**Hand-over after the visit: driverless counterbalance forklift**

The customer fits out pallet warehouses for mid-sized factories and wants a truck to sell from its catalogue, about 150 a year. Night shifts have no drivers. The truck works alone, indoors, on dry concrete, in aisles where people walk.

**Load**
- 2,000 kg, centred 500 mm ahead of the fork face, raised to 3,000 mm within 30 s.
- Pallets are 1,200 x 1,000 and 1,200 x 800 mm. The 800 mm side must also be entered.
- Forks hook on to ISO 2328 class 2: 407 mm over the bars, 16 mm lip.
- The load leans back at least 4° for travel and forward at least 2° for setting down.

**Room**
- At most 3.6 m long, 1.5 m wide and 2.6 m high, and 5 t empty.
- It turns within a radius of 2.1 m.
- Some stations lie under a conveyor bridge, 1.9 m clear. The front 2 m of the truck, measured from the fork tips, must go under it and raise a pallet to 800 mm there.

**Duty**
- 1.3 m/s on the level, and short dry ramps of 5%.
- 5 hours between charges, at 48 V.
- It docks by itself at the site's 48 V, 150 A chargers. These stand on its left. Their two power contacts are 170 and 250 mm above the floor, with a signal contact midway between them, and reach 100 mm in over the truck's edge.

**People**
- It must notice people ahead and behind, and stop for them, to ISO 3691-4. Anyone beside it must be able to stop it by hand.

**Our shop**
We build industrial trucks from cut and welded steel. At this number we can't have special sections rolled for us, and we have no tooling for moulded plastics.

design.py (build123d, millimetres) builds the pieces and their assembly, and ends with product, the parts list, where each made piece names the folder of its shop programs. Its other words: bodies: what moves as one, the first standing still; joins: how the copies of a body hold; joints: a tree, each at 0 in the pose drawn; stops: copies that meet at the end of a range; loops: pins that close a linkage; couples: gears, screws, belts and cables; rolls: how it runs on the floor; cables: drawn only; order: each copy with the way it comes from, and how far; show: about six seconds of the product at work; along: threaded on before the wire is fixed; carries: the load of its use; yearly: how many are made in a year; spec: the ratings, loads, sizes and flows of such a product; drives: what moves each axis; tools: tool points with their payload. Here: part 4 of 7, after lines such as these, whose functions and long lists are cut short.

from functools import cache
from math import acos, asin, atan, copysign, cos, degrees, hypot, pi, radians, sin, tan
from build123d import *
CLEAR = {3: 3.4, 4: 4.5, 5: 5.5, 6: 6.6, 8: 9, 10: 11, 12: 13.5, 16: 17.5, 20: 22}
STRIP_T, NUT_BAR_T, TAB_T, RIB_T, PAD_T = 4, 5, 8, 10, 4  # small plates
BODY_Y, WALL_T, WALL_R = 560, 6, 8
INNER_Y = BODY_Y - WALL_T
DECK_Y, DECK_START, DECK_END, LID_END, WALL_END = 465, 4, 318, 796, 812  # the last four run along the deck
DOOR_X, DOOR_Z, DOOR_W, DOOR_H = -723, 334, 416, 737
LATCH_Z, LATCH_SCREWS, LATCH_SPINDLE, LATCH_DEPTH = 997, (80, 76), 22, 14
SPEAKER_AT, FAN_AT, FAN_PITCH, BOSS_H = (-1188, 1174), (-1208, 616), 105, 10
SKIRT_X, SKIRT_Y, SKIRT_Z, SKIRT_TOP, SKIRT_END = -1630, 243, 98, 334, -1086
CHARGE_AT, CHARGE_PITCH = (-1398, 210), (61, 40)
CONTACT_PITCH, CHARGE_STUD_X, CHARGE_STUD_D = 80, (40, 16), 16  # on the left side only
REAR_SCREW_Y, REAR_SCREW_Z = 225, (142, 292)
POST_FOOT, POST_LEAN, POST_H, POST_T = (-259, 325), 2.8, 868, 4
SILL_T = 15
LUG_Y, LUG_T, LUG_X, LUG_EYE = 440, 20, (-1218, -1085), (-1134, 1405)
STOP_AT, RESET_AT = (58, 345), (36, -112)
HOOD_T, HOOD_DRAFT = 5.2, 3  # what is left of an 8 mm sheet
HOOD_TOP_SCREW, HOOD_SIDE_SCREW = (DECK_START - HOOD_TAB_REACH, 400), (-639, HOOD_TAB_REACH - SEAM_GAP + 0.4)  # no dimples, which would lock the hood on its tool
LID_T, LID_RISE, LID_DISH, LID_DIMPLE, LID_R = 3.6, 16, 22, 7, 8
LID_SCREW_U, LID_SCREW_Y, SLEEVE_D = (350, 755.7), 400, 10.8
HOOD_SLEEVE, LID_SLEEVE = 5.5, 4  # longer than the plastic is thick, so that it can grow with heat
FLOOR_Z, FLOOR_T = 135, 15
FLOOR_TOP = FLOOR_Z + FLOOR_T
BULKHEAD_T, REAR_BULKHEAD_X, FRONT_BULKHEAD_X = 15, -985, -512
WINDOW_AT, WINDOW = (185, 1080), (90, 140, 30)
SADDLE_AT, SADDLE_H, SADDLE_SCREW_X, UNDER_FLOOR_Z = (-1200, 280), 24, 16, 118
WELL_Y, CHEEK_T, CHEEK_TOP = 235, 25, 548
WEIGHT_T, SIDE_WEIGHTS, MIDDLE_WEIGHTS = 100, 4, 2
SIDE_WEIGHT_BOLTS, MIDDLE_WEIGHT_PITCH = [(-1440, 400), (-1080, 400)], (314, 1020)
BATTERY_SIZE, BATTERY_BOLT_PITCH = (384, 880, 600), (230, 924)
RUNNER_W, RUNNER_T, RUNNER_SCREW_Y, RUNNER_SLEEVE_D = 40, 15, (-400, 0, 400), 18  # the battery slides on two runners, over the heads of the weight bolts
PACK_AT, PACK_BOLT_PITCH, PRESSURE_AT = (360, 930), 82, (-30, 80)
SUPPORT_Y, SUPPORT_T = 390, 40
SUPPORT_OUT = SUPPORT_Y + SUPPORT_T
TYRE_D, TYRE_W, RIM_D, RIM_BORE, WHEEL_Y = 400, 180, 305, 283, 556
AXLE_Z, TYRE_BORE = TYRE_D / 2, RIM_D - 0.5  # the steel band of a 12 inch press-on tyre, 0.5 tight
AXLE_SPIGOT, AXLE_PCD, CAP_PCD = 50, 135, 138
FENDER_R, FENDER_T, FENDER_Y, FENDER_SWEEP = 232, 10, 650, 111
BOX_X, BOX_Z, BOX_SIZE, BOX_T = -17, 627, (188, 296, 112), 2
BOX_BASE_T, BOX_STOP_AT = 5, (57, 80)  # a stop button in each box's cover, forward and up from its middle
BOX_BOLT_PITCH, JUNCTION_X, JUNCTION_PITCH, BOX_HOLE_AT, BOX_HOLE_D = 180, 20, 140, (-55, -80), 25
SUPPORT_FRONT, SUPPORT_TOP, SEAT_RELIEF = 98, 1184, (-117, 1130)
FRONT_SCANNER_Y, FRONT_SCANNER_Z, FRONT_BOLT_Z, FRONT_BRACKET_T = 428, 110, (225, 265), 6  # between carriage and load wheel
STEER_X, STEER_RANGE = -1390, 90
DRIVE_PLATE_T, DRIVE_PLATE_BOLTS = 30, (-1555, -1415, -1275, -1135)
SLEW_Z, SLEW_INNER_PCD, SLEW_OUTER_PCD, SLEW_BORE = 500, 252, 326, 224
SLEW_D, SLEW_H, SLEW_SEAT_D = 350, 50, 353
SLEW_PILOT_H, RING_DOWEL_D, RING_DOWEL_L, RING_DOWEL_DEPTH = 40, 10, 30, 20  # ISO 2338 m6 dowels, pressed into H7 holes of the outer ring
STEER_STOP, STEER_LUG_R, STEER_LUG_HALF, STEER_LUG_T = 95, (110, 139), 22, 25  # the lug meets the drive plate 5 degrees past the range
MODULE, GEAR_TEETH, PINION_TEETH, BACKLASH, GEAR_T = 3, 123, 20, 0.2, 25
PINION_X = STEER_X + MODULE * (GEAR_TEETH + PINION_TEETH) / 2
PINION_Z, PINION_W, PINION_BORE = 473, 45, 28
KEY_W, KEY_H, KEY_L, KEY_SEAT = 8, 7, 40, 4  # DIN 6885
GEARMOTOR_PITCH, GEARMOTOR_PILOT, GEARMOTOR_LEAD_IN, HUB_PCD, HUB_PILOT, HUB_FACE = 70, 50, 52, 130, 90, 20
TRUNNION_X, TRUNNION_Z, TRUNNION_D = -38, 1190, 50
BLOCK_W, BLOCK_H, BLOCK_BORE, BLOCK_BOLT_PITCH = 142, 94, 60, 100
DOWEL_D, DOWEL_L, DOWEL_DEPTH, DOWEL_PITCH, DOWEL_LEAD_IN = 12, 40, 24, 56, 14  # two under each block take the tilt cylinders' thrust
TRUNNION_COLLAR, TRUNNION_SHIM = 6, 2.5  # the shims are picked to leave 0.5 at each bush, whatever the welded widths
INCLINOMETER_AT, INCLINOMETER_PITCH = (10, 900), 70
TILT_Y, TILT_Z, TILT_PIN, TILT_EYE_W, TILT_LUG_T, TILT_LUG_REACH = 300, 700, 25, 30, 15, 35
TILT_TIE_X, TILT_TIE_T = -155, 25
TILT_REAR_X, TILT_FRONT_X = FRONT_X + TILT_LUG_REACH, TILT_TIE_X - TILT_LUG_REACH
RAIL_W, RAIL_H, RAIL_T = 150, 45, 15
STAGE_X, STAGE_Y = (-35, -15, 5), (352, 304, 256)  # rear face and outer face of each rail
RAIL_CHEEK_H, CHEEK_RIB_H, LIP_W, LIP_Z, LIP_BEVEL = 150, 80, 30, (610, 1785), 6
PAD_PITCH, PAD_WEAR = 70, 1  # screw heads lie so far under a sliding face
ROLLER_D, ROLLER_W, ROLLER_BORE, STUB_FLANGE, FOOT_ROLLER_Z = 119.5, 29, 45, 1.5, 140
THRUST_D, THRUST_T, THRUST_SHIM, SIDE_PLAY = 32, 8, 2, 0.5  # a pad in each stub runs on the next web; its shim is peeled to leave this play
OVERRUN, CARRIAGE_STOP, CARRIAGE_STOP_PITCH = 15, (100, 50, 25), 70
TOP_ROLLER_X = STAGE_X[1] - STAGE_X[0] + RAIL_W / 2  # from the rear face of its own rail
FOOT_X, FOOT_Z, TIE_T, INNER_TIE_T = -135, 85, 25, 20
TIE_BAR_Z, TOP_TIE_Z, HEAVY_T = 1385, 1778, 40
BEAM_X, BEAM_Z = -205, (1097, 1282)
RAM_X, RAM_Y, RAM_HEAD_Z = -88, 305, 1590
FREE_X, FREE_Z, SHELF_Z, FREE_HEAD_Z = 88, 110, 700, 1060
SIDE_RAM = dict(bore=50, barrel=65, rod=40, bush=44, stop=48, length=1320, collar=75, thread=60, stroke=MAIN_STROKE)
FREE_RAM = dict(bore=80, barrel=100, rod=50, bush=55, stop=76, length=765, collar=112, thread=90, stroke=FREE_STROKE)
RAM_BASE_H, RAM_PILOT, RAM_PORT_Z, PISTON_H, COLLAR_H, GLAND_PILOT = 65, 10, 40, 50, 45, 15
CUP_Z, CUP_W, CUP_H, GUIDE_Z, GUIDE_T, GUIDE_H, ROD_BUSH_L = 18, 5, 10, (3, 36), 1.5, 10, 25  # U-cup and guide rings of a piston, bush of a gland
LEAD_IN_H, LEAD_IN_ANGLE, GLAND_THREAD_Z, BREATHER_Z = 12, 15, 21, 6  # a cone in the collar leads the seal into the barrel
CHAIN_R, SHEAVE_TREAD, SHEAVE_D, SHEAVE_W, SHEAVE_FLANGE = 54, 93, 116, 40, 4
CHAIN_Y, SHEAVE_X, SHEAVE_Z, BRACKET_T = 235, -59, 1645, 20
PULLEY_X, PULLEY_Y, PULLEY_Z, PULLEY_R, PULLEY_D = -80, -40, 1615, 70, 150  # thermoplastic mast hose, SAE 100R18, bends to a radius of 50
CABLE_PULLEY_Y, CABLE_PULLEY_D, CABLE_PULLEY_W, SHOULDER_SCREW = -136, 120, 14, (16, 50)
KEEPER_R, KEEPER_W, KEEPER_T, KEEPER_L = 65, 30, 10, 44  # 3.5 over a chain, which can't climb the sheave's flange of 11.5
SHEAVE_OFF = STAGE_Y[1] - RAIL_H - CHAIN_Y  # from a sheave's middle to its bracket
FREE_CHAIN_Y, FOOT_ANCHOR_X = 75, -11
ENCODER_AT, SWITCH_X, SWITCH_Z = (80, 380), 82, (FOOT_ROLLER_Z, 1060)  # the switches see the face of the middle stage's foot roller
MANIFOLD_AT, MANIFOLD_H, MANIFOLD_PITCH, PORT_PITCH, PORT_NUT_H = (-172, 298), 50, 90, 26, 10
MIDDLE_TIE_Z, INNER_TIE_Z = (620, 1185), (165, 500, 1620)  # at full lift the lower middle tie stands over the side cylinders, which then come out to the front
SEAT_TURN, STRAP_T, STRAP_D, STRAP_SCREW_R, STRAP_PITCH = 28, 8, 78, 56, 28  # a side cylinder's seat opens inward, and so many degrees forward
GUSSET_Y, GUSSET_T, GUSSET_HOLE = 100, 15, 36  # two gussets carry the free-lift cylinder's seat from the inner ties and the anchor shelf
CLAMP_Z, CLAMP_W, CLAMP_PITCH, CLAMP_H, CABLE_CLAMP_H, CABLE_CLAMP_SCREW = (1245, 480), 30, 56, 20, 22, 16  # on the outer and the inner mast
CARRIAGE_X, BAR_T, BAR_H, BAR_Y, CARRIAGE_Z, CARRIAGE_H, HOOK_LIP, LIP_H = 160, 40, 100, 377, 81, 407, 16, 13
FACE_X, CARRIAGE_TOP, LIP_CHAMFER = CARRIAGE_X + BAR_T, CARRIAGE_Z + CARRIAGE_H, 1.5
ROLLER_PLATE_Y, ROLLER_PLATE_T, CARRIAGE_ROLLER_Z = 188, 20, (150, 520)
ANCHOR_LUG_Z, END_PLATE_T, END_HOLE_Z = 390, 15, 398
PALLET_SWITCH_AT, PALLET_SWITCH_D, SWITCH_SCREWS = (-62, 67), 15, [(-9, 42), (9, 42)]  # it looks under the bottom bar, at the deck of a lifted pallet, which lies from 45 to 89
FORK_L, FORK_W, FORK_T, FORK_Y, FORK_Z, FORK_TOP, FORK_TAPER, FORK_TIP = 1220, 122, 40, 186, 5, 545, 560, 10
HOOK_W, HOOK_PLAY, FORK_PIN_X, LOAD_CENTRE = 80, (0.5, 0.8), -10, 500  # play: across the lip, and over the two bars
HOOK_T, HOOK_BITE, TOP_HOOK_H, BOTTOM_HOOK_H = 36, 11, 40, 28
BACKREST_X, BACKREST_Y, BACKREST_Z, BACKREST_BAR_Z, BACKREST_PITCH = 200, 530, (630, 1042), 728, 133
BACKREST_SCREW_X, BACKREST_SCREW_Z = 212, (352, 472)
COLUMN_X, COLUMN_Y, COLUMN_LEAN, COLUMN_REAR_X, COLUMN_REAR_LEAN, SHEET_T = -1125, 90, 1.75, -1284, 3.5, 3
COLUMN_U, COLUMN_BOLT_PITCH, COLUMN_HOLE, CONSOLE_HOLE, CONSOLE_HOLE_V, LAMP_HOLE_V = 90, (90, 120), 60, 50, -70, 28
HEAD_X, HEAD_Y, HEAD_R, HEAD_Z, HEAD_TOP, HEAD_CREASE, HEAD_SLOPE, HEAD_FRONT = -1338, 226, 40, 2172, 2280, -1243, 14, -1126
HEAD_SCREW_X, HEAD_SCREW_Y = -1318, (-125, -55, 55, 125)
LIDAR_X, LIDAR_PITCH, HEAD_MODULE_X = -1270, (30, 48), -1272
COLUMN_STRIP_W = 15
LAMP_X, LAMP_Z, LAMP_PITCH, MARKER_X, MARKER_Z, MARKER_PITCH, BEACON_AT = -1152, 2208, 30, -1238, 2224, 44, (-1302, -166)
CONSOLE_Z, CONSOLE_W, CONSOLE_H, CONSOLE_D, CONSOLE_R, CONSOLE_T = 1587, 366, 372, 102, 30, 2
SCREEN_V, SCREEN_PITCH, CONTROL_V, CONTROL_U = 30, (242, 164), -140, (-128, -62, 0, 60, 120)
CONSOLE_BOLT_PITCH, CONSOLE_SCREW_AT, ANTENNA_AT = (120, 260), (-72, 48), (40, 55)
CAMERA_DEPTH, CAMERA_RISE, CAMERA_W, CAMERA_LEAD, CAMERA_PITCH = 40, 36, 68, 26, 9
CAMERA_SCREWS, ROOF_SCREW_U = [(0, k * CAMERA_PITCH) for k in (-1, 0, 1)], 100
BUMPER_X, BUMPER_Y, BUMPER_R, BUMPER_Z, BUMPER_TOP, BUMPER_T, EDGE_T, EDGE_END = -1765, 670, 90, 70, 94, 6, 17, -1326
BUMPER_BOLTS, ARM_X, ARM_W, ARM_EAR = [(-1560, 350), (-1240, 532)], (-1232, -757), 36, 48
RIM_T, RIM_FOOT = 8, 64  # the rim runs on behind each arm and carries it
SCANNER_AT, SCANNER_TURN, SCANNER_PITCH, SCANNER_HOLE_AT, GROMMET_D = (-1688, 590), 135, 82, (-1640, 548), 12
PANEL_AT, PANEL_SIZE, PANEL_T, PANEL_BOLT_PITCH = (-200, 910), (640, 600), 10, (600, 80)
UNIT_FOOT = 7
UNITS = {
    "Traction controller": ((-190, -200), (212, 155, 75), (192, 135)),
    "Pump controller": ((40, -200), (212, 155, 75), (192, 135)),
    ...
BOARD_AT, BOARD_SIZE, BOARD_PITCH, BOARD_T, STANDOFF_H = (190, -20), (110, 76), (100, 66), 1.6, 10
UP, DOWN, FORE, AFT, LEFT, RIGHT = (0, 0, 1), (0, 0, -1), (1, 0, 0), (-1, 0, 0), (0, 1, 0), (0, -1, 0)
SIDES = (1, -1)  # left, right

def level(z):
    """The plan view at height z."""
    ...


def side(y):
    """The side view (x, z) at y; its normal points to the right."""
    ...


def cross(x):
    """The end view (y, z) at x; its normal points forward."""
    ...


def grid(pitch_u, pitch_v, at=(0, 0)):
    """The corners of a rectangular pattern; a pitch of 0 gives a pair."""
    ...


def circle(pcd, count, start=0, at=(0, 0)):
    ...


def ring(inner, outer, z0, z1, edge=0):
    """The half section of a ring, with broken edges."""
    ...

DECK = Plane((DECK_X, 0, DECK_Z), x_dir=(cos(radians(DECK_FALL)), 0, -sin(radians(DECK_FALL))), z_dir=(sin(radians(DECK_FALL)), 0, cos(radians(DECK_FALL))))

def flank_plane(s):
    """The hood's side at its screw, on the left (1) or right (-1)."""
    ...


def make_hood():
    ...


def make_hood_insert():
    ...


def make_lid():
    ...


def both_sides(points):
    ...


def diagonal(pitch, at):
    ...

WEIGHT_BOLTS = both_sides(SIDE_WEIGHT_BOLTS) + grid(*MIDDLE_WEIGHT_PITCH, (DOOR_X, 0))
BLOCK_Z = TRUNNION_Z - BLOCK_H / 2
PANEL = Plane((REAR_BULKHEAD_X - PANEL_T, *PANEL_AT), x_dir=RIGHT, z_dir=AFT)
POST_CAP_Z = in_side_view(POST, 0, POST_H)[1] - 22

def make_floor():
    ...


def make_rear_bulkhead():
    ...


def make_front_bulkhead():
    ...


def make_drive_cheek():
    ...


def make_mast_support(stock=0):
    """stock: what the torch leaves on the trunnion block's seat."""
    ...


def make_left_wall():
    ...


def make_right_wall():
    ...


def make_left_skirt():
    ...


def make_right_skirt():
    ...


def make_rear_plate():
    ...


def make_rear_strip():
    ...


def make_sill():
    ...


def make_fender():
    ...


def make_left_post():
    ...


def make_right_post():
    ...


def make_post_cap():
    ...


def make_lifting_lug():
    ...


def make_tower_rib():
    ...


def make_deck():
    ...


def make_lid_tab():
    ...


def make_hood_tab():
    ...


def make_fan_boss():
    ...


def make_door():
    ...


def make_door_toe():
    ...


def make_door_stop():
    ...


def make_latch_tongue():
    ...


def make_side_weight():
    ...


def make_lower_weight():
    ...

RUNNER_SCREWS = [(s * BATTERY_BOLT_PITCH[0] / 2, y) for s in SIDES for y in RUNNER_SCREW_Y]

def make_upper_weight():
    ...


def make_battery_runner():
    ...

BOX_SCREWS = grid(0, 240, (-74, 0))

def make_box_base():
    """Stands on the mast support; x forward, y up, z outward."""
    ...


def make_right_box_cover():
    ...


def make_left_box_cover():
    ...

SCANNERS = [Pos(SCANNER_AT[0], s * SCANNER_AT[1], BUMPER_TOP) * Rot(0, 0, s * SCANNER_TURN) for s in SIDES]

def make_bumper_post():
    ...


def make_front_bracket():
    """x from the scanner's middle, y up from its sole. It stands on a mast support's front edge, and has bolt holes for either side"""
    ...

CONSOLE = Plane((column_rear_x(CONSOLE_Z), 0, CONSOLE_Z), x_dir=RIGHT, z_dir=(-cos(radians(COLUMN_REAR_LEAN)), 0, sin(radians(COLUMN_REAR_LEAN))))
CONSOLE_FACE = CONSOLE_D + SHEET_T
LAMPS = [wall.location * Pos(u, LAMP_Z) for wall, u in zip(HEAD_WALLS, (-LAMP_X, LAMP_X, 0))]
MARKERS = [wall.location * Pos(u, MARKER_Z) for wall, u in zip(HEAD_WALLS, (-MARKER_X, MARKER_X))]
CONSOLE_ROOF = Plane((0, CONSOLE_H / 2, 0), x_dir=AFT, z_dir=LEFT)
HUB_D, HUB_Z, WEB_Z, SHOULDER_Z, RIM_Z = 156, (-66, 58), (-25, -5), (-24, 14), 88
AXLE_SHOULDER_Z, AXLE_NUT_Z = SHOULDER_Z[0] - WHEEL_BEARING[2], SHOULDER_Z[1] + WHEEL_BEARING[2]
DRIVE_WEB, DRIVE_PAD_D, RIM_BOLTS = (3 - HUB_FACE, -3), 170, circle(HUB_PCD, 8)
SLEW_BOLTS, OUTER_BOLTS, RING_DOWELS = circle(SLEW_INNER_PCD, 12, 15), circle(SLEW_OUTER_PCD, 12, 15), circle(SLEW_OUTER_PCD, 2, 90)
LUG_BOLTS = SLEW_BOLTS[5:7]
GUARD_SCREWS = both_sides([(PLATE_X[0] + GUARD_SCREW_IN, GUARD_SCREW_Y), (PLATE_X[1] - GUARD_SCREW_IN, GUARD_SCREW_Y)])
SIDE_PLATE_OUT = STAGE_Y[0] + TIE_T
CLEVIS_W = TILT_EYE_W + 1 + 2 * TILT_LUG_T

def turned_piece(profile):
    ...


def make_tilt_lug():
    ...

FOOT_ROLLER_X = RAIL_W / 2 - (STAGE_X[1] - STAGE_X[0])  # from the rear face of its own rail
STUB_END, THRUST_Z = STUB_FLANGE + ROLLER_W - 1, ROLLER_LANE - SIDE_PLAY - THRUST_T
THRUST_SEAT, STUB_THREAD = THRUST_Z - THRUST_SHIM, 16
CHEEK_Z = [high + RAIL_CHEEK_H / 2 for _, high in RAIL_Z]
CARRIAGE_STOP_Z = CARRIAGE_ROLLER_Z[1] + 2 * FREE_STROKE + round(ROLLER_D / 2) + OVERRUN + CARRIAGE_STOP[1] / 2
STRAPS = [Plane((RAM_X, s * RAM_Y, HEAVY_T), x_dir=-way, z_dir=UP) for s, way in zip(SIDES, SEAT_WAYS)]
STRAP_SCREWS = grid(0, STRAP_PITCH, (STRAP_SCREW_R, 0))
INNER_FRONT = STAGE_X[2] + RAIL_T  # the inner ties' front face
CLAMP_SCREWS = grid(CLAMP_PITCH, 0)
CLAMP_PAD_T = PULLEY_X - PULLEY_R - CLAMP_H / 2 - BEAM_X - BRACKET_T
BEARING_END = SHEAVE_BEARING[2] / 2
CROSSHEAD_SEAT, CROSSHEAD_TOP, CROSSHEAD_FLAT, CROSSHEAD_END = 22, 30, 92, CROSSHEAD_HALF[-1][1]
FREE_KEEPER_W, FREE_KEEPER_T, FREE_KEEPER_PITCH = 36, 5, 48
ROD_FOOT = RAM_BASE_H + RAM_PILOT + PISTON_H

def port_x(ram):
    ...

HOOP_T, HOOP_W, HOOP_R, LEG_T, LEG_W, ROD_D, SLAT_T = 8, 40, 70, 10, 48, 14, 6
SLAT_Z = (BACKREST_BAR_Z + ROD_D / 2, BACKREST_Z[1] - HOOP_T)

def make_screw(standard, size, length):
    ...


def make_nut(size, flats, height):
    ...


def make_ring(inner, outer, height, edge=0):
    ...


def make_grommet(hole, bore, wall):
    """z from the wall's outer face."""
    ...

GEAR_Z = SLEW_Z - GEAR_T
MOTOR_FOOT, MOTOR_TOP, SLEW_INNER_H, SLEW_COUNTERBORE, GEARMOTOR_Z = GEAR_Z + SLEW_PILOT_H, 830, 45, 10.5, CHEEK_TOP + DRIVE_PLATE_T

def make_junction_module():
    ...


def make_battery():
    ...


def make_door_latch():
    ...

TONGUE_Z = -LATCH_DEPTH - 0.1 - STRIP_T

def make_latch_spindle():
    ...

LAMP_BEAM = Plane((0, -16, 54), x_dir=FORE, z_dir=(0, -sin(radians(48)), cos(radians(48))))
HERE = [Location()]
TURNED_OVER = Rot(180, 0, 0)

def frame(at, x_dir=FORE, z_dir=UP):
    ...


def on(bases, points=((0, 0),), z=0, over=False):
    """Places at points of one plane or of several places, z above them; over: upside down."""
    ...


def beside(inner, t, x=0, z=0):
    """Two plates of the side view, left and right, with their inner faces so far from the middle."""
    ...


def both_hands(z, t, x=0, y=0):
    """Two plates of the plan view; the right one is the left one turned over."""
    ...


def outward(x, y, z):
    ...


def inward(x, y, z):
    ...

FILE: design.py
WHEELS, DRIVE, STEER = outward(0, WHEEL_Y, AXLE_Z), [frame((STEER_X, 0, AXLE_Z), z_dir=RIGHT)], [Pos(STEER_X, 0, 0)]
PINION = [Pos(PINION_X, 0, PINION_Z) * Rot(0, 0, 180 / PINION_TEETH)]
BOXES, LATCHES = outward(BOX_X, SUPPORT_OUT, BOX_Z), [frame((DOOR_X, s * BODY_Y, LATCH_Z), (-s, 0, 0), (0, s, 0)) for s in SIDES]
SPINDLES = on(LATCHES, [(0, LATCH_SPINDLE)])
FANS, SPEAKERS = inward(FAN_AT[0], INNER_Y - BOSS_H, FAN_AT[1]), inward(SPEAKER_AT[0], INNER_Y - BOSS_H, SPEAKER_AT[1])
HOOD_SEATS = on(DECK, both_sides([HOOD_TOP_SCREW])) + [flank_plane(s).location for s in SIDES]
LID_SEATS = on(DECK, [(u, s * LID_SCREW_Y) for u in LID_SCREW_U for s in SIDES], -LID_DIMPLE)
CHARGER = outward(CHARGE_AT[0], BODY_Y + WALL_T, CHARGE_AT[1])[:1]
PACK, PACK_AXIS = [Pos(REAR_BULKHEAD_X, *PACK_AT)], (-120, 0)
WEIGHT_TOPS, WEIGHT_ROD_L = on(level(FLOOR_TOP + SIDE_WEIGHTS * WEIGHT_T), both_sides(SIDE_WEIGHT_BOLTS)), 465
RUNNER_Z = FLOOR_TOP + MIDDLE_WEIGHTS * WEIGHT_T
BATTERY_Z = RUNNER_Z + RUNNER_T
TILT_REAR, TILT_FRONT = (outward(x, TILT_Y - CLEVIS_W / 2, TILT_Z) for x in (TILT_REAR_X, TILT_FRONT_X))
HORNS = [cross(STAGE_X[k]).location * Pos(s * (STAGE_Y[k] - (RAIL_H + RAIL_T) / 2), CHEEK_Z[k]) for k in (0, 1) for s in SIDES]
TOP_STUBS = [at for k in (0, 1) for at in inward(STAGE_X[k] + TOP_ROLLER_X, STAGE_Y[k] - RAIL_T, CHEEK_Z[k])]
FOOT_STUBS = [at for k in (1, 2) for at in outward(STAGE_X[k] + FOOT_ROLLER_X, STAGE_Y[k], FOOT_ROLLER_Z)]
CARRIAGE_STUBS = [frame((STAGE_X[2] + RAIL_W / 2, s * (ROLLER_PLATE_Y + ROLLER_PLATE_T), z), z_dir=(0, s, 0)) for s in SIDES for z in CARRIAGE_ROLLER_Z]
STUBS = TOP_STUBS + FOOT_STUBS + CARRIAGE_STUBS
CARRIAGE_STOPS = inward(STAGE_X[2] + RAIL_W / 2, STAGE_Y[2] - RAIL_T, CARRIAGE_STOP_Z)
SHEAVES = inward(SHEAVE_X, CHAIN_Y, SHEAVE_Z) + [frame((PULLEY_X, PULLEY_Y, PULLEY_Z), z_dir=RIGHT)] + outward(FREE_X, FREE_CHAIN_Y, FREE_HEAD_Z)
CROSSHEAD_FLATS, CABLE_PULLEYS = [Pos(FREE_X, 0, FREE_HEAD_Z + CROSSHEAD_TOP)], outward(FREE_X, CROSSHEAD_END, FREE_HEAD_Z)[1:]
INCLINOMETER, HEAD_MODULE = outward(INCLINOMETER_AT[0], STAGE_Y[0], INCLINOMETER_AT[1])[1:], [Pos(HEAD_MODULE_X, 0, HEAD_Z + SHEET_T)]
FRONT_BRACKETS = on(cross(SUPPORT_FRONT), [(s * FRONT_SCANNER_Y, FRONT_SCANNER_Z) for s in SIDES])
FRONT_SCANNERS = on(level(FRONT_SCANNER_Z), both_sides([(SUPPORT_FRONT + FRONT_BRACKET_T + 33, FRONT_SCANNER_Y)]))
SIDE_RAMS, FREE_RAMS = on(level(FOOT_Z), both_sides([(RAM_X, RAM_Y)])), [Pos(FREE_X, 0, FREE_Z) * Rot(0, 0, -90)]
MANIFOLDS, ENCODER = on(level(TIE_BAR_Z), both_sides([MANIFOLD_AT])), outward(ENCODER_AT[0], STAGE_Y[0], ENCODER_AT[1])[1:]
ANCHOR_SEATS = [Pos(x, s * y, z) for x, y, z in ((SHEAVE_X - CHAIN_R, CHAIN_Y, TIE_BAR_Z), (FREE_X - CHAIN_R, FREE_CHAIN_Y, SHELF_Z), (FREE_X + CHAIN_R, FREE_CHAIN_Y, ANCHOR_LUG_Z)) for s in SIDES]
FOOT_SEATS = on(level(FOOT_Z), both_sides([(FOOT_ANCHOR_X, CHAIN_Y)]))  # the main chains' moving ends: nut and locknut both lie under the inner foot, clear of the rails
STRAP_SEATS = [Pos(0, 0, TIE_BAR_Z) * strap.location for strap in STRAPS]
HOSE_CLAMPS = [frame((PULLEY_X - s * (PULLEY_R + CLAMP_H / 2), PULLEY_Y, z), LEFT, (s, 0, 0)) for s, z in zip(SIDES, CLAMP_Z)]
CABLE_CLAMP, PALLET_SWITCH = [frame((INNER_FRONT, CABLE_PULLEY_Y, CLAMP_Z[1]), RIGHT, FORE)], [frame((CARRIAGE_X, *PALLET_SWITCH_AT), RIGHT, AFT)]
ANCHOR_RISE, WIRE_TAB = 65, (CARRIAGE_X - 30, 10 - BAR_Y, 460)
PALLET_CAMERA, BACKREST_MID = [Pos(CARRIAGE_X + BAR_T / 2, 0, CARRIAGE_TOP - BAR_H)], BACKREST_X + HOOP_W / 2
CONTROLS, STOPS = on(CONSOLE, [(u, CONTROL_V) for u in CONTROL_U], CONSOLE_FACE), on(DECK, both_sides([STOP_AT]))
BEACON, RESET = on(level(HEAD_Z), [BEACON_AT], over=True), on(DECK, [RESET_AT])
FRONT_STOPS = outward(BOX_X + BOX_STOP_AT[0], SUPPORT_OUT + BOX_SIZE[2], BOX_Z + BOX_STOP_AT[1])
ANTENNAS = [CONSOLE.location * frame((-s * CONSOLE_W / 2, *ANTENNA_AT), (0, 0, s), (-s, 0, 0)) for s in SIDES]
CAMERA_FOOT = CONSOLE.location * CONSOLE_ROOF.location * Pos(0, CAMERA_DEPTH)
CAMERA = CAMERA_FOOT * Pos(0, 0, CAMERA_RISE)
ROOF_SCREWS = on([CONSOLE.location * CONSOLE_ROOF.location], grid(2 * ROOF_SCREW_U, 0, (0, CONSOLE_SCREW_AT[1])))


def ram_places(kind, ram, feet):
    top, piston = RAM_BASE_H + ram["length"], RAM_BASE_H + RAM_PILOT
    heights = {"base": 0, "barrel": RAM_BASE_H, "collar": top, "gland": top, "rod bush": top + 1 - GLAND_PILOT, "wiper": top + COLLAR_H + 4,
               "piston": piston, "piston seal": piston + CUP_Z + 0.5, "backup ring": piston + CUP_Z + CUP_H + 0.5, "rod": ROD_FOOT, "stop tube": ROD_FOOT}
    return {**{f"{kind} {name}": on(feet, z=z) for name, z in heights.items()}, f"{kind} guide ring": [at * Pos(0, 0, piston + z + 0.1) for at in feet for z in GUIDE_Z]}


places = {
    # Welded chassis
    "Floor": on(level(FLOOR_Z)),
    "Rear bulkhead": on(cross(REAR_BULKHEAD_X)),
    "Front bulkhead": on(cross(FRONT_BULKHEAD_X)),
    "Drive cheek": beside(WELL_Y, CHEEK_T),
    "Mast support": beside(SUPPORT_Y, SUPPORT_T),
    **dict.fromkeys(["Left wall", "Right wall", "Left skirt", "Right skirt", "Left post", "Right post"], HERE),
    "Rear strip": [cross(SKIRT_X + WALL_T).location * Pos(s * REAR_SCREW_Y, sum(REAR_SCREW_Z) / 2) * Rot(0, 0, 90 - 90 * s) for s in SIDES],
    "Sill": beside(BODY_Y, SILL_T),
    "Fender": beside(SUPPORT_OUT, FENDER_Y - SUPPORT_OUT, z=AXLE_Z),
    "Post cap": both_hands(POST_CAP_Z, POST_T),
    "Lifting lug": beside(LUG_Y, LUG_T),
    "Tower rib": [DECK.location * cross(DECK_START).location * Pos(0, -WALL_T)],
    "Deck": on(DECK, z=-WALL_T),
    "Lid tab": on(LID_SEATS, z=-LID_T - TAB_T),
    "Hood tab": on(HOOD_SEATS, z=-HOOD_T - TAB_T - 0.1),
    "Fan boss": on([FANS[0], SPEAKERS[0], FANS[1], SPEAKERS[1]], diagonal(FAN_PITCH, (0, 0)), -BOSS_H),
    "Door stop": inward(DOOR_X, INNER_Y, DOOR_Z + DOOR_H + 7),
    "Bumper post": on(level(BUMPER_TOP), both_sides(BUMPER_BOLTS)),
    "Tilt lug": on(TILT_REAR, z=0) + on(TILT_REAR, z=CLEVIS_W - TILT_LUG_T) + [at * Rot(0, 0, 180) for z in (0, CLEVIS_W - TILT_LUG_T) for at in on(TILT_FRONT, z=z)],
    # Counterweights and battery
    "Side weight": [both_hands(FLOOR_TOP + k * WEIGHT_T, WEIGHT_T)[hand] for hand in (0, 1) for k in range(SIDE_WEIGHTS)],
    "Lower weight": [Pos(DOOR_X, 0, FLOOR_TOP)],
    "Upper weight": [Pos(DOOR_X, 0, FLOOR_TOP + WEIGHT_T)],
    "Weight rod": on(WEIGHT_TOPS, z=24),
    "Middle weight bolt": on(level(RUNNER_Z), grid(*MIDDLE_WEIGHT_PITCH, (DOOR_X, 0))),
    "Weight nut": on(level(FLOOR_Z), WEIGHT_BOLTS, over=True) + WEIGHT_TOPS,
    "Battery runner": on(level(RUNNER_Z), grid(BATTERY_BOLT_PITCH[0], 0, (DOOR_X, 0))),
    "Runner screw": on([Pos(DOOR_X, 0, BATTERY_Z - PAD_WEAR)], RUNNER_SCREWS),
    "Runner sleeve": on(level(RUNNER_Z), grid(*BATTERY_BOLT_PITCH, (DOOR_X, 0))),
    "Battery": [Pos(DOOR_X, 0, BATTERY_Z)],
    "Battery bolt": on(level(BATTERY_Z + 8), grid(*BATTERY_BOLT_PITCH, (DOOR_X, 0))),
    # Covers
    **dict.fromkeys(["Hood", "Hood insert"], HERE),
    "Hood sleeve": on(HOOD_SEATS, z=-HOOD_T - 0.1),
    "Hood screw": on(HOOD_SEATS, z=HOOD_SLEEVE - HOOD_T - 0.1),
    "Lid": on(DECK),
    "Lid sleeve": on(LID_SEATS, z=-LID_T),
    "Lid screw": on(LID_SEATS, z=LID_SLEEVE - LID_T),
    "Rear plate": on(cross(SKIRT_X)),
    "Rear plate screw": on(cross(SKIRT_X), [(s * REAR_SCREW_Y, z) for s in SIDES for z in REAR_SCREW_Z], over=True),
    "Door": beside(INNER_Y, WALL_T, DOOR_X, DOOR_Z),
    "Door toe": beside(INNER_Y - WALL_T, WALL_T, DOOR_X, DOOR_Z),
    "Door latch": LATCHES,
    "Latch screw": on(LATCHES, grid(*LATCH_SCREWS), 2.5),
    "Latch spindle": SPINDLES,
    "Latch tongue": on(SPINDLES, z=TONGUE_Z),
    "Tongue washer": on(SPINDLES, z=TONGUE_Z, over=True),

    "Tongue screw": on(SPINDLES, z=TONGUE_Z - 1.6, over=True),
    "Box base": BOXES,
    "Left box cover": BOXES[:1],
    "Right box cover": BOXES[1:],
    "Box bolt": on(BOXES, grid(0, BOX_BOLT_PITCH), BOX_BASE_T),
    "Box cover screw": on(BOXES, BOX_SCREWS, BOX_SIZE[2]),
    "Junction module": on(BOXES, [(JUNCTION_X, 0)], BOX_BASE_T),
    "Junction screw": on(BOXES, grid(0, JUNCTION_PITCH, (JUNCTION_X, 0)), BOX_BASE_T + UNIT_FOOT),
    "Box grommet": outward(BOX_X + BOX_HOLE_AT[0], SUPPORT_OUT + BOX_BASE_T, BOX_Z + BOX_HOLE_AT[1]),
    "Front bracket": FRONT_BRACKETS,
    "Front bracket screw": on(cross(SUPPORT_FRONT + FRONT_BRACKET_T), [(s * (SUPPORT_Y + SUPPORT_T / 2), z) for s in SIDES for z in FRONT_BOLT_Z]),
    "Front scanner": FRONT_SCANNERS,
    "Front scanner window": on(FRONT_SCANNERS, z=38),
    "Front scanner screw": on(FRONT_BRACKETS, grid(44, 0, (0, 21)), over=True),
    # Load wheels
    "Stub axle": WHEELS,
    "Axle bolt": on(WHEELS, circle(AXLE_PCD, 6), SUPPORT_Y - WHEEL_Y, True),
    "Load wheel": WHEELS,
    "Wheel spacer": WHEELS,
    "Tyre": WHEELS + DRIVE,
    **dict.fromkeys(["Wheel bearing cone", "Wheel bearing cup"], [place for at in WHEELS for place in (at * Pos(0, 0, SHOULDER_Z[0]) * TURNED_OVER, at * Pos(0, 0, SHOULDER_Z[1]))]),
    "Wheel seal": on(WHEELS, z=HUB_Z[0] + 1),
    "Axle nut": on(WHEELS, z=AXLE_NUT_Z),
    "Hub cap": on(WHEELS, z=HUB_Z[1]),
    "Hub cap screw": on(WHEELS, circle(CAP_PCD, 3, 15), HUB_Z[1] + 8),
    # Drive and steering
    **dict.fromkeys(["Drive gearbox", "Traction motor"], STEER),
    "Traction brake": on(STEER, z=MOTOR_TOP),
    **dict.fromkeys(["Drive hub", "Drive rim"], DRIVE),
    "Rim bolt": on(DRIVE, RIM_BOLTS),
    "Ring gear": on(STEER, z=GEAR_Z),
    **dict.fromkeys(["Slewing inner ring", "Slewing outer ring"], on(STEER, z=SLEW_Z)),
    "Inner ring screw": on(STEER, [at for at in SLEW_BOLTS if at not in LUG_BOLTS], SLEW_Z + SLEW_INNER_H - SLEW_COUNTERBORE),
    "Steering lug": on(STEER, z=SLEW_Z + SLEW_INNER_H),
    "Lug screw": on(STEER, LUG_BOLTS, SLEW_Z + SLEW_INNER_H + STEER_LUG_T),
    "Drive plate": on(STEER, z=CHEEK_TOP),
    "Ring dowel": on(STEER, RING_DOWELS, SLEW_Z + SLEW_H - RING_DOWEL_DEPTH),
    "Outer ring screw": on(STEER, OUTER_BOLTS, GEARMOTOR_Z),
    "Drive plate bolt": on(level(GEARMOTOR_Z), both_sides([(x, WELL_Y + CHEEK_T / 2) for x in DRIVE_PLATE_BOLTS])),
    "Rear gear guard": [STEER[0] * Rot(0, 0, 180)],
    "Front gear guard": STEER,
    "Gear guard screw": on(STEER, GUARD_SCREWS, GEARMOTOR_Z + SHEET_T),
    "Steering gearmotor": [Pos(PINION_X, 0, GEARMOTOR_Z)],
    "Gearmotor screw": on(level(GEARMOTOR_Z + 12), grid(GEARMOTOR_PITCH, GEARMOTOR_PITCH, (PINION_X, 0))),
    **dict.fromkeys(["Steering shaft", "Pinion"], PINION),
    "Pinion key": on(PINION, [(PINION_BORE / 2 - KEY_SEAT, 0)], PINION_W / 2),
    "Pinion washer": on(PINION, z=-3),
    "Pinion screw": on(PINION, z=-3, over=True),
    # Power pack and electrics
    "Valve block": PACK,
    "Pump motor": on(PACK, [PACK_AXIS], 30),
    "Oil tank": on(PACK, [PACK_AXIS], -30),
    "Pressure sensor": on(PACK, [PRESSURE_AT], 30),
    "Pack bolt": on(cross(REAR_BULKHEAD_X + BULKHEAD_T), grid(PACK_BOLT_PITCH, 0, PACK_AT)),
    "Window grommet": [cross(x).location * Pos(*WINDOW_AT) for x in (REAR_BULKHEAD_X, FRONT_BULKHEAD_X)],
    "Cable saddle": on(level(FLOOR_Z), both_sides([SADDLE_AT])),
    "Saddle screw": on(level(FLOOR_Z - SADDLE_H), both_sides([(SADDLE_AT[0] + SADDLE_SCREW_X, SADDLE_AT[1])]), over=True),
    "Panel": on(PANEL),
    "Panel bolt": on(PANEL, grid(*PANEL_BOLT_PITCH)),
    **{name: on(PANEL, [at]) for name, (at, _, _) in UNITS.items()},
    "Unit screw": on(PANEL, [point for at, _, pitch in UNITS.values() for point in grid(*pitch, at)], UNIT_FOOT),
    "Standoff": on(PANEL, grid(*BOARD_PITCH, BOARD_AT)),
    "Relay board": on(PANEL, [BOARD_AT], STANDOFF_H),
    "Board screw": on(PANEL, grid(*BOARD_PITCH, BOARD_AT), STANDOFF_H + BOARD_T),
    "Fan": FANS,
    "Fan screw": on(FANS, diagonal(FAN_PITCH, (0, 0)), 38),
    "Speaker": SPEAKERS,
    "Speaker screw": on(SPEAKERS, diagonal(FAN_PITCH, (0, 0)), 4),
    "Charging block": CHARGER,
    "Charging contact": on(CHARGER, grid(0, CONTACT_PITCH), 16),
    "Pilot contact": on(CHARGER, z=16),
    "Charging screw": on(CHARGER, grid(*CHARGE_PITCH), 16),
    **dict.fromkeys(["Stop button base", "Stop button"], STOPS + FRONT_STOPS),
    # Bumper
    "Bumper deck": on(level(BUMPER_TOP - BUMPER_T)),
    "Bumper rim": on(level(RIM_FOOT)),
    "Safety edge": on(level(BUMPER_Z)),
    **dict.fromkeys(["Left bumper arm", "Right bumper arm"], HERE),
    "Bumper bolt": on(level(BUMPER_TOP - BUMPER_T), both_sides(BUMPER_BOLTS), over=True),
    "Bumper grommet": on(level(BUMPER_TOP), both_sides([SCANNER_HOLE_AT])),
    "Scanner guard": SCANNERS,
    "Guard screw": on(SCANNERS, grid(0, SCANNER_PITCH, (8, 0)), SHEET_T),
    "Scanner": on(SCANNERS, z=SHEET_T),
    "Scanner window": on(SCANNERS, z=SHEET_T + 38),
    "Scanner screw": on([at * cross(-36).location for at in SCANNERS], grid(44, 0, (0, 24)), over=True),
    # Tower
    **dict.fromkeys(["Column", "Head band", "Head lid"], HERE),
    "Column back": on(CONSOLE),
    "Column strip": on(CONSOLE, grid(2 * COLUMN_Y - COLUMN_STRIP_W, 0)),
    "Column foot": on(DECK),
    "Column bolt": on(DECK, grid(*COLUMN_BOLT_PITCH, (COLUMN_U, 0)), -WALL_T, True),
    "Column grommet": on(DECK, [(COLUMN_U, 0)], -WALL_T, True),
    "Head floor": on(level(HEAD_Z)),
    "Head module": HEAD_MODULE,
    "Head module screw": on(HEAD_MODULE, grid(0, JUNCTION_PITCH), UNIT_FOOT),
    "Head rail": on(level(HEAD_TOP - SHEET_T - NUT_BAR_T)),
    "Head screw": on(level(HEAD_TOP), [(HEAD_SCREW_X, y) for y in HEAD_SCREW_Y]),
    "Lidar": [Pos(LIDAR_X, 0, HEAD_TOP)],
    "Lidar dome": [Pos(LIDAR_X, 0, HEAD_TOP + 38)],
    "Lidar screw": on(level(HEAD_TOP - SHEET_T), grid(*LIDAR_PITCH, (LIDAR_X, 0)), over=True),
    "Line lamp": LAMPS,
    "Lamp lens": [at * LAMP_BEAM.location for at in LAMPS],
    "Lamp screw": on(LAMPS, grid(LAMP_PITCH, 0), -SHEET_T, True),
    "Lamp grommet": on(LAMPS, [(0, LAMP_HOLE_V)]),
    "Marker lamp": MARKERS,
    "Marker screw": on(MARKERS, grid(MARKER_PITCH, 0), -SHEET_T, True),
    **dict.fromkeys(["Beacon base", "Beacon"], BEACON),
    # Console
    **dict.fromkeys(["Console back", "Console band"], on(CONSOLE)),
    "Console bolt": on(CONSOLE, grid(*CONSOLE_BOLT_PITCH), SHEET_T),
    "Console grommet": on(CONSOLE, [(0, CONSOLE_HOLE_V)], SHEET_T),
    "Console tab": [CONSOLE.location * cross(u).location * Pos(*CONSOLE_SCREW_AT) for u in (CONSOLE_T - CONSOLE_W / 2, CONSOLE_W / 2 - CONSOLE_T - NUT_BAR_T)] + on(ROOF_SCREWS, z=-CONSOLE_T - NUT_BAR_T),
    "Console screw": [CONSOLE.location * frame((-s * CONSOLE_W / 2, *CONSOLE_SCREW_AT), LEFT, (-s, 0, 0)) for s in SIDES] + ROOF_SCREWS,
    "Console face": on(CONSOLE, z=CONSOLE_D),
    "Console bezel": on(CONSOLE, z=CONSOLE_FACE),
    "Screen": on(CONSOLE, [(0, SCREEN_V)], CONSOLE_FACE + STRIP_T),
    "Screen screw": on(CONSOLE, grid(*SCREEN_PITCH, (0, SCREEN_V)), CONSOLE_D, True),
    "Key switch": CONTROLS[:1],
    "Start button": CONTROLS[1:2],
    "USB socket": CONTROLS[2:4],
    "Reset button": RESET,
    "Pendant socket": CONTROLS[4:],
    "Panel nut": on(CONTROLS + BEACON, z=-SHEET_T, over=True) + on(RESET + STOPS, z=-WALL_T, over=True) + on(FRONT_STOPS, z=-BOX_T, over=True),
    "Antenna": ANTENNAS,
    "Antenna nut": on(ANTENNAS, z=-CONSOLE_T, over=True),
    "Camera grommet": on([CAMERA_FOOT], [(0, -CAMERA_LEAD)]),
    "Camera bracket": [CAMERA_FOOT],
    "Bracket screw": on([CAMERA_FOOT], grid(40, 0), CONSOLE_T),
    "Bracket nut": on([CAMERA_FOOT], grid(40, 0), -CONSOLE_T, True),
    "Camera": [CAMERA],
    "Camera glass": [CAMERA * frame((0, 33, 1), AFT, LEFT)],
    "Camera screw": [CAMERA * frame((s * (CAMERA_W / 2 + CONSOLE_T), *at), LEFT, (s, 0, 0)) for s in SIDES for at in CAMERA_SCREWS],
    # Tilt
    "Trunnion": outward(TRUNNION_X, SIDE_PLATE_OUT, TRUNNION_Z),
    "Trunnion shim": outward(TRUNNION_X, SIDE_PLATE_OUT + TRUNNION_COLLAR, TRUNNION_Z),
    "Trunnion bush": outward(TRUNNION_X, SUPPORT_Y, TRUNNION_Z),
    "Trunnion block": beside(SUPPORT_Y, SUPPORT_T, TRUNNION_X, TRUNNION_Z),
    "Block dowel": on(level(BLOCK_Z - DOWEL_DEPTH), both_sides(grid(DOWEL_PITCH, 0, (TRUNNION_X, SUPPORT_Y + SUPPORT_T / 2)))),
    "Block bolt": on(level(BLOCK_Z + BLOCK_H), both_sides(grid(BLOCK_BOLT_PITCH, 0, (TRUNNION_X, SUPPORT_Y + SUPPORT_T / 2)))),
    "Grease nipple": on(level(BLOCK_Z + BLOCK_H), both_sides([(TRUNNION_X, SUPPORT_Y + SUPPORT_T / 2)])),
    **dict.fromkeys(["Tilt barrel", "Tilt rod"], on(level(TILT_Z), both_sides([(TILT_REAR_X, TILT_Y)]))),
    "Tilt pin": TILT_REAR + TILT_FRONT,
    "Tilt circlip": on(TILT_REAR + TILT_FRONT, z=CLEVIS_W + 0.3),
    # Outer mast
    **{f"{hand} {stage} rail": [Pos(x, s * y, 0)] for hand, s in zip(("Left", "Right"), SIDES) for stage, x, y in zip(("outer", "middle", "inner"), STAGE_X, STAGE_Y)},
    "Rail cheek": outward(STAGE_X[0], STAGE_Y[0] - RAIL_T, CHEEK_Z[0]),
    "Rail horn": HORNS,
    "Wear pad": on(HORNS, z=RAIL_T),
    "Pad screw": on(HORNS, grid(0, PAD_PITCH), RAIL_T + PAD_T - PAD_WEAR),
    "Mast foot": on(level(FOOT_Z - TIE_T)),
    "Foot gusset": beside(STAGE_Y[0], BRACKET_T),
    "Tilt tie": on(cross(TILT_TIE_X), [(0, TILT_Z)]),
    "Tilt arm": beside(STAGE_Y[0], BRACKET_T, z=TILT_Z),
    "Trunnion plate": beside(STAGE_Y[0], TIE_T),
    "Trunnion beam": on(cross(BEAM_X)),
    "Tie bar": on(level(TIE_BAR_Z)),
    "Top tie": on(level(TOP_TIE_Z)),
    "Tie post": [cross(BEAM_X).location, frame((BEAM_X + BRACKET_T, 0, 0), RIGHT, AFT)],
    **dict.fromkeys(["Left band", "Right band", "Left top band", "Right top band"], HERE),
    "Hose manifold": MANIFOLDS,
    "Manifold screw": on(MANIFOLDS, grid(0, MANIFOLD_PITCH), -MANIFOLD_H, True),
    "Height encoder": ENCODER,
    "Encoder screw": on(ENCODER, grid(0, 130), 4),
    "Inclinometer": INCLINOMETER,
    "Inclinometer screw": on(INCLINOMETER, grid(0, INCLINOMETER_PITCH), UNIT_FOOT),
    "Mast switch": [outward(SWITCH_X, STAGE_Y[0], z)[0] for z in SWITCH_Z],
    # Middle and inner mast
    "Middle cheek": beside(STAGE_Y[1] - RAIL_T, RAIL_T, STAGE_X[1]),
    "Cheek rib": on(level(LIP_Z[1] - CHEEK_RIB_H), both_sides([(STAGE_X[1] + RAIL_W - RAIL_T / 2, STAGE_Y[1] - (RAIL_H + RAIL_T) / 2)])),
    "Rail lip": [frame((STAGE_X[k] + RAIL_T / 2, s * (STAGE_Y[k] + LIP_W / 2), LIP_Z[0]), (s, 0, 0)) for k in (1, 2) for s in SIDES],
    "Middle tie": [Pos(0, 0, z) for z in MIDDLE_TIE_Z],
    "Middle top tie": on(level(TOP_TIE_Z)),
    "Sheave bracket": beside(STAGE_Y[1] - RAIL_H, BRACKET_T),
    "Pulley hanger": on(side(PULLEY_Y + SHEAVE_OFF + BRACKET_T)),
    "Ram head": both_hands(RAM_HEAD_Z, HEAVY_T, RAM_X, RAM_Y),
    "Inner tie": on(cross(INNER_FRONT - INNER_TIE_T), [(0, z) for z in INNER_TIE_Z[::2]]),
    "Clamp tie": on(cross(INNER_FRONT - INNER_TIE_T), [(0, INNER_TIE_Z[1])]),
    "Seat gusset": beside(GUSSET_Y, GUSSET_T),
    "Clamp pad": on(HOSE_CLAMPS[:1], z=-CLAMP_PAD_T),
    "Hose clamp": HOSE_CLAMPS,
    "Cable clamp": CABLE_CLAMP,
    "Clamp screw": on(HOSE_CLAMPS, CLAMP_SCREWS, CLAMP_H) + on(CABLE_CLAMP, [(CABLE_CLAMP_SCREW, 0)], CABLE_CLAMP_H),
    "Inner foot": on(level(FOOT_Z)),
    "Anchor shelf": on(level(SHELF_Z)),
    "Roller stub": STUBS,
    "Mast roller": on(STUBS, z=STUB_FLANGE),
    "Thrust shim": on(STUBS, z=THRUST_SEAT),
    "Thrust pad": on(STUBS, z=THRUST_Z),
    "Thrust screw": on(STUBS, z=THRUST_Z + THRUST_T - PAD_WEAR),
    "Carriage stop": CARRIAGE_STOPS,
    "Carriage stop screw": on(CARRIAGE_STOPS, grid(CARRIAGE_STOP_PITCH, 0), CARRIAGE_STOP[2]),
    # Cylinders, sheaves and chain anchors
    **ram_places("Side", SIDE_RAM, SIDE_RAMS),
    **ram_places("Free", FREE_RAM, FREE_RAMS),
    "Port fitting": [at * frame((port_x(ram), 0, RAM_PORT_Z), UP, AFT) for ram, feet in ((SIDE_RAM, SIDE_RAMS), (FREE_RAM, FREE_RAMS)) for at in feet],
    "Breather": [at * frame((-ram["collar"] / 2, 0, RAM_BASE_H + ram["length"] + BREATHER_Z), UP, AFT) for ram, feet in ((SIDE_RAM, SIDE_RAMS), (FREE_RAM, FREE_RAMS)) for at in feet],
    "Ram foot bolt": on(SIDE_RAMS + FREE_RAMS, z=-TIE_T, over=True),
    "Barrel strap": STRAP_SEATS,
    "Strap screw": on(STRAP_SEATS, STRAP_SCREWS, STRAP_T),
    "Ram head bolt": on(level(RAM_HEAD_Z + HEAVY_T), both_sides([(RAM_X, RAM_Y)])),
    "Crosshead": on(side(0), [(FREE_X, FREE_HEAD_Z)]),
    **dict.fromkeys(["Crosshead screw", "Free keeper"], CROSSHEAD_FLATS),
    "Keeper screw": on(CROSSHEAD_FLATS, grid(0, FREE_KEEPER_PITCH), FREE_KEEPER_T),
    **dict.fromkeys(["Cable pulley", "Pulley screw"], CABLE_PULLEYS),
    "Chain keeper": on(SHEAVES[:1], [(0, KEEPER_R + KEEPER_T / 2)], -SHEAVE_OFF) + on(SHEAVES[1:2], [(0, -KEEPER_R - KEEPER_T / 2)], -SHEAVE_OFF) + on(SHEAVES[2:3], [(0, PULLEY_D / 2 + KEEPER_T)], -SHEAVE_OFF),
    "Sheave": SHEAVES[:2] + SHEAVES[3:],
    "Hose pulley": SHEAVES[2:3],
    "Sheave pin": SHEAVES[:3],
    **dict.fromkeys(["Sheave bearing inner", "Sheave bearing outer"], on(SHEAVES, z=-BEARING_END)),
    "Sheave circlip": on(SHEAVES, z=BEARING_END),
    "Bore circlip": on(SHEAVES, z=BEARING_END),
    "Chain anchor": on(ANCHOR_SEATS, z=ANCHOR_RISE),
    "Foot anchor": on(FOOT_SEATS, z=TIE_T),
    "Anchor nut": on(ANCHOR_SEATS + FOOT_SEATS, over=True),
    "Anchor locknut": on(ANCHOR_SEATS[:2], z=HEAVY_T) + on(ANCHOR_SEATS[2:], z=TIE_T) + on(FOOT_SEATS, z=-14.8, over=True),
    # Carriage
    "Top bar": [frame((CARRIAGE_X, 0, CARRIAGE_TOP - BAR_H), RIGHT)],
    "Bottom bar": [frame((CARRIAGE_X, 0, CARRIAGE_Z + BAR_H), LEFT, DOWN)],
    "Roller plate": inward(0, ROLLER_PLATE_Y + ROLLER_PLATE_T, sum(CARRIAGE_ROLLER_Z) / 2),
    "End plate": beside(BAR_Y, END_PLATE_T),
    "Anchor lug": both_hands(ANCHOR_LUG_Z, TIE_T),
    "Wire tab": [Pos(*WIRE_TAB)],
    "Lug gland": [Pos(FREE_X + CHAIN_R, CABLE_PULLEY_Y, ANCHOR_LUG_Z + TIE_T)],
    "Pallet switch": PALLET_SWITCH,
    "Pallet switch screw": on(PALLET_SWITCH, SWITCH_SCREWS, 4),
    "Pallet camera": PALLET_CAMERA,
    "Pallet camera screw": on(PALLET_CAMERA, grid(0, 76), -28, True),
    "Fork": on(level(0), both_sides([(FACE_X, FORK_Y)])),
    "Fork pin": on(level(CARRIAGE_TOP + TOP_HOOK_H), both_sides([(FACE_X + FORK_PIN_X, FORK_Y)])),
    "Backrest hoop": on(cross(BACKREST_X)),

    "Backrest leg": [frame((BACKREST_SCREW_X, 0, 0), (0, s, 0), (s, 0, 0)) for s in SIDES],
    "Backrest rod": on(side(0), [(BACKREST_MID, BACKREST_BAR_Z)]),
    "Backrest slat": on(level(SLAT_Z[0]), [(BACKREST_MID, k * BACKREST_PITCH) for k in range(-3, 4)]),
    "Backrest screw": [frame((BACKREST_SCREW_X, s * (BAR_Y + END_PLATE_T + LEG_T), z), z_dir=(0, s, 0)) for s in SIDES for z in BACKREST_SCREW_Z],
}

# Steel screws are 8.8 or better, and go in with medium thread locker
SCREWS = {
    "Middle weight bolt": ("ISO4017", 20, 240), "Battery bolt": ("ISO4017", 12, 45), "Runner screw": ("ISO10642", 8, 30), "Front bracket screw": ("ISO4762", 8, 20), "Front scanner screw": ("ISO10642", 4, 12),
    "Hood screw": ("ISO7380", 8, 16), "Lid screw": ("ISO7380", 8, 12), "Rear plate screw": ("ISO7380", 6, 12), "Latch screw": ("ISO7380", 4, 8), "Tongue screw": ("ISO4762", 6, 12),
    "Box bolt": ("ISO4017", 10, 25), "Box cover screw": ("ISO7380", 5, 8), "Junction screw": ("ISO4762", 4, 12),
    "Axle bolt": ("ISO4017", 16, 65), "Hub cap screw": ("ISO4762", 6, 20),
    "Rim bolt": ("ISO4017", 16, 40), "Inner ring screw": ("ISO4762", 10, 80), "Lug screw": ("ISO4762", 10, 120), "Outer ring screw": ("ISO4762", 10, 60), "Drive plate bolt": ("ISO4017", 12, 50), "Gearmotor screw": ("ISO4762", 8, 30), "Pinion screw": ("ISO4017", 8, 20), "Gear guard screw": ("ISO4762", 6, 12),
    "Saddle screw": ("ISO4762", 6, 35), "Pack bolt": ("ISO4017", 10, 30), "Panel bolt": ("ISO4762", 8, 25), "Unit screw": ("ISO4762", 5, 16), "Board screw": ("ISO4762", 3, 6), "Fan screw": ("ISO4762", 4, 45), "Speaker screw": ("ISO4762", 4, 12), "Charging screw": ("ISO7380", 6, 25),
    "Bumper bolt": ("ISO4017", 12, 30), "Guard screw": ("ISO4762", 5, 10), "Scanner screw": ("ISO4762", 4, 10),
    "Column bolt": ("ISO4762", 8, 16), "Head screw": ("ISO7380", 4, 8), "Lidar screw": ("ISO4762", 3, 8), "Lamp screw": ("ISO4762", 4, 10), "Marker screw": ("ISO4762", 4, 8), "Head module screw": ("ISO4762", 4, 12),
    "Console bolt": ("ISO4762", 6, 10), "Console screw": ("ISO7380", 5, 8), "Screen screw": ("ISO4762", 4, 12), "Bracket screw": ("ISO7380", 4, 8), "Camera screw": ("ISO7380", 4, 8),
    "Block bolt": ("ISO4017", 16, 130), "Pad screw": ("ISO10642", 4, 12), "Manifold screw": ("ISO4762", 6, 60), "Encoder screw": ("ISO4762", 6, 16), "Inclinometer screw": ("ISO4762", 5, 16),
    "Strap screw": ("ISO4762", 8, 20), "Clamp screw": ("ISO4762", 6, 35), "Pallet switch screw": ("ISO4762", 4, 12), "Thrust screw": ("ISO10642", 6, 20), "Carriage stop screw": ("ISO4762", 12, 40), "Keeper screw": ("ISO4762", 8, 16),
    "Ram foot bolt": ("ISO4017", 12, 40), "Ram head bolt": ("ISO4017", 12, 60), "Crosshead screw": ("ISO4762", 12, 70), "Pallet camera screw": ("ISO4762", 5, 35), "Backrest screw": ("ISO4017", 12, 25),
}


def copies(name, piece=None):
    piece = make_screw(*SCREWS[name]) if piece is None else piece
    return [place * piece for place in places[name]]


if __name__ == "__main__":
    assembly = Compound(children=[
        *copies("Floor", make_floor()),  # Floor
        *copies("Rear bulkhead", make_rear_bulkhead()),  # Rear bulkhead
        *copies("Front bulkhead", make_front_bulkhead()),  # Front bulkhead
        *copies("Drive cheek", make_drive_cheek()),  # Drive cheek
        *copies("Mast support", make_mast_support()),  # Mast support
        *copies("Left wall", make_left_wall()),  # Left wall
        *copies("Right wall", make_right_wall()),  # Right wall
        *copies("Left skirt", make_left_skirt()),  # Left skirt
        *copies("Right skirt", make_right_skirt()),  # Right skirt
        *copies("Left post", make_left_post()),  # Left post
        *copies("Right post", make_right_post()),  # Right post
        *copies("Rear strip", make_rear_strip()),  # Rear strip
        *copies("Sill", make_sill()),  # Sill
        *copies("Fender", make_fender()),  # Fender
        *copies("Post cap", make_post_cap()),  # Post cap
        *copies("Lifting lug", make_lifting_lug()),  # Lifting lug
        *copies("Tower rib", make_tower_rib()),  # Tower rib
        *copies("Deck", make_deck()),  # Deck
        *copies("Lid tab", make_lid_tab()),  # Lid tab
        *copies("Hood tab", make_hood_tab()),  # Hood tab
        *copies("Fan boss", make_fan_boss()),  # Fan boss
        *copies("Door stop", make_door_stop()),  # Door stop
        *copies("Bumper post", make_bumper_post()),  # Bumper post
        *copies("Tilt lug", make_tilt_lug()),  # Tilt lug
        *copies("Side weight", make_side_weight()),  # Side weight
        *copies("Lower weight", make_lower_weight()),  # Lower weight
        *copies("Upper weight", make_upper_weight()),  # Upper weight
        *copies("Weight rod", turned_piece(ring(0, 20, -WEIGHT_ROD_L, 0))),  # Weight rod
        *copies("Middle weight bolt"),  # Middle weight bolt
        *copies("Weight nut", make_nut(20, 30, 18)),  # Weight nut
        *copies("Battery runner", make_battery_runner()),  # Battery runner
        *copies("Runner screw"),  # Runner screw
        *copies("Runner sleeve", make_ring(CLEAR[12], RUNNER_SLEEVE_D - 0.2, RUNNER_T)),  # Runner sleeve
        *copies("Battery", make_battery()),  # Battery
        *copies("Battery bolt"),  # Battery bolt
        *copies("Hood", make_hood()),  # Hood
        *copies("Hood insert", make_hood_insert()),  # Hood insert
        *copies("Hood sleeve", make_ring(8.4, SLEEVE_D, HOOD_SLEEVE)),  # Hood sleeve
        *copies("Hood screw"),  # Hood screw
        *copies("Lid", make_lid()),  # Lid
        *copies("Lid sleeve", make_ring(8.4, SLEEVE_D, LID_SLEEVE)),  # Lid sleeve
        *copies("Lid screw"),  # Lid screw
        *copies("Rear plate", make_rear_plate()),  # Rear plate
        *copies("Rear plate screw"),  # Rear plate screw
        *copies("Door", make_door()),  # Door
        *copies("Door toe", make_door_toe()),  # Door toe
        *copies("Door latch", make_door_latch()),  # Door latch
        *copies("Latch screw"),  # Latch screw
        *copies("Latch spindle", make_latch_spindle()),  # Latch spindle
        *copies("Latch tongue", make_latch_tongue()),  # Latch tongue
        *copies("Tongue washer", make_ring(6.4, 12, 1.6)),  # Tongue washer
        *copies("Tongue screw"),  # Tongue screw
        *copies("Box base", make_box_base()),  # Box base
        *copies("Left box cover", make_left_box_cover()),  # Left box cover
        *copies("Right box cover", make_right_box_cover()),  # Right box cover
        *copies("Box bolt"),  # Box bolt
        *copies("Box cover screw"),  # Box cover screw
        *copies("Junction module", make_junction_module()),  # Junction module
        *copies("Junction screw"),  # Junction screw
        *copies("Box grommet", make_grommet(BOX_HOLE_D, 20, SUPPORT_T + BOX_BASE_T)),  # Box grommet
        *copies("Front bracket", make_front_bracket()),  # Front bracket
        *copies("Front bracket screw"),  # Front bracket screw
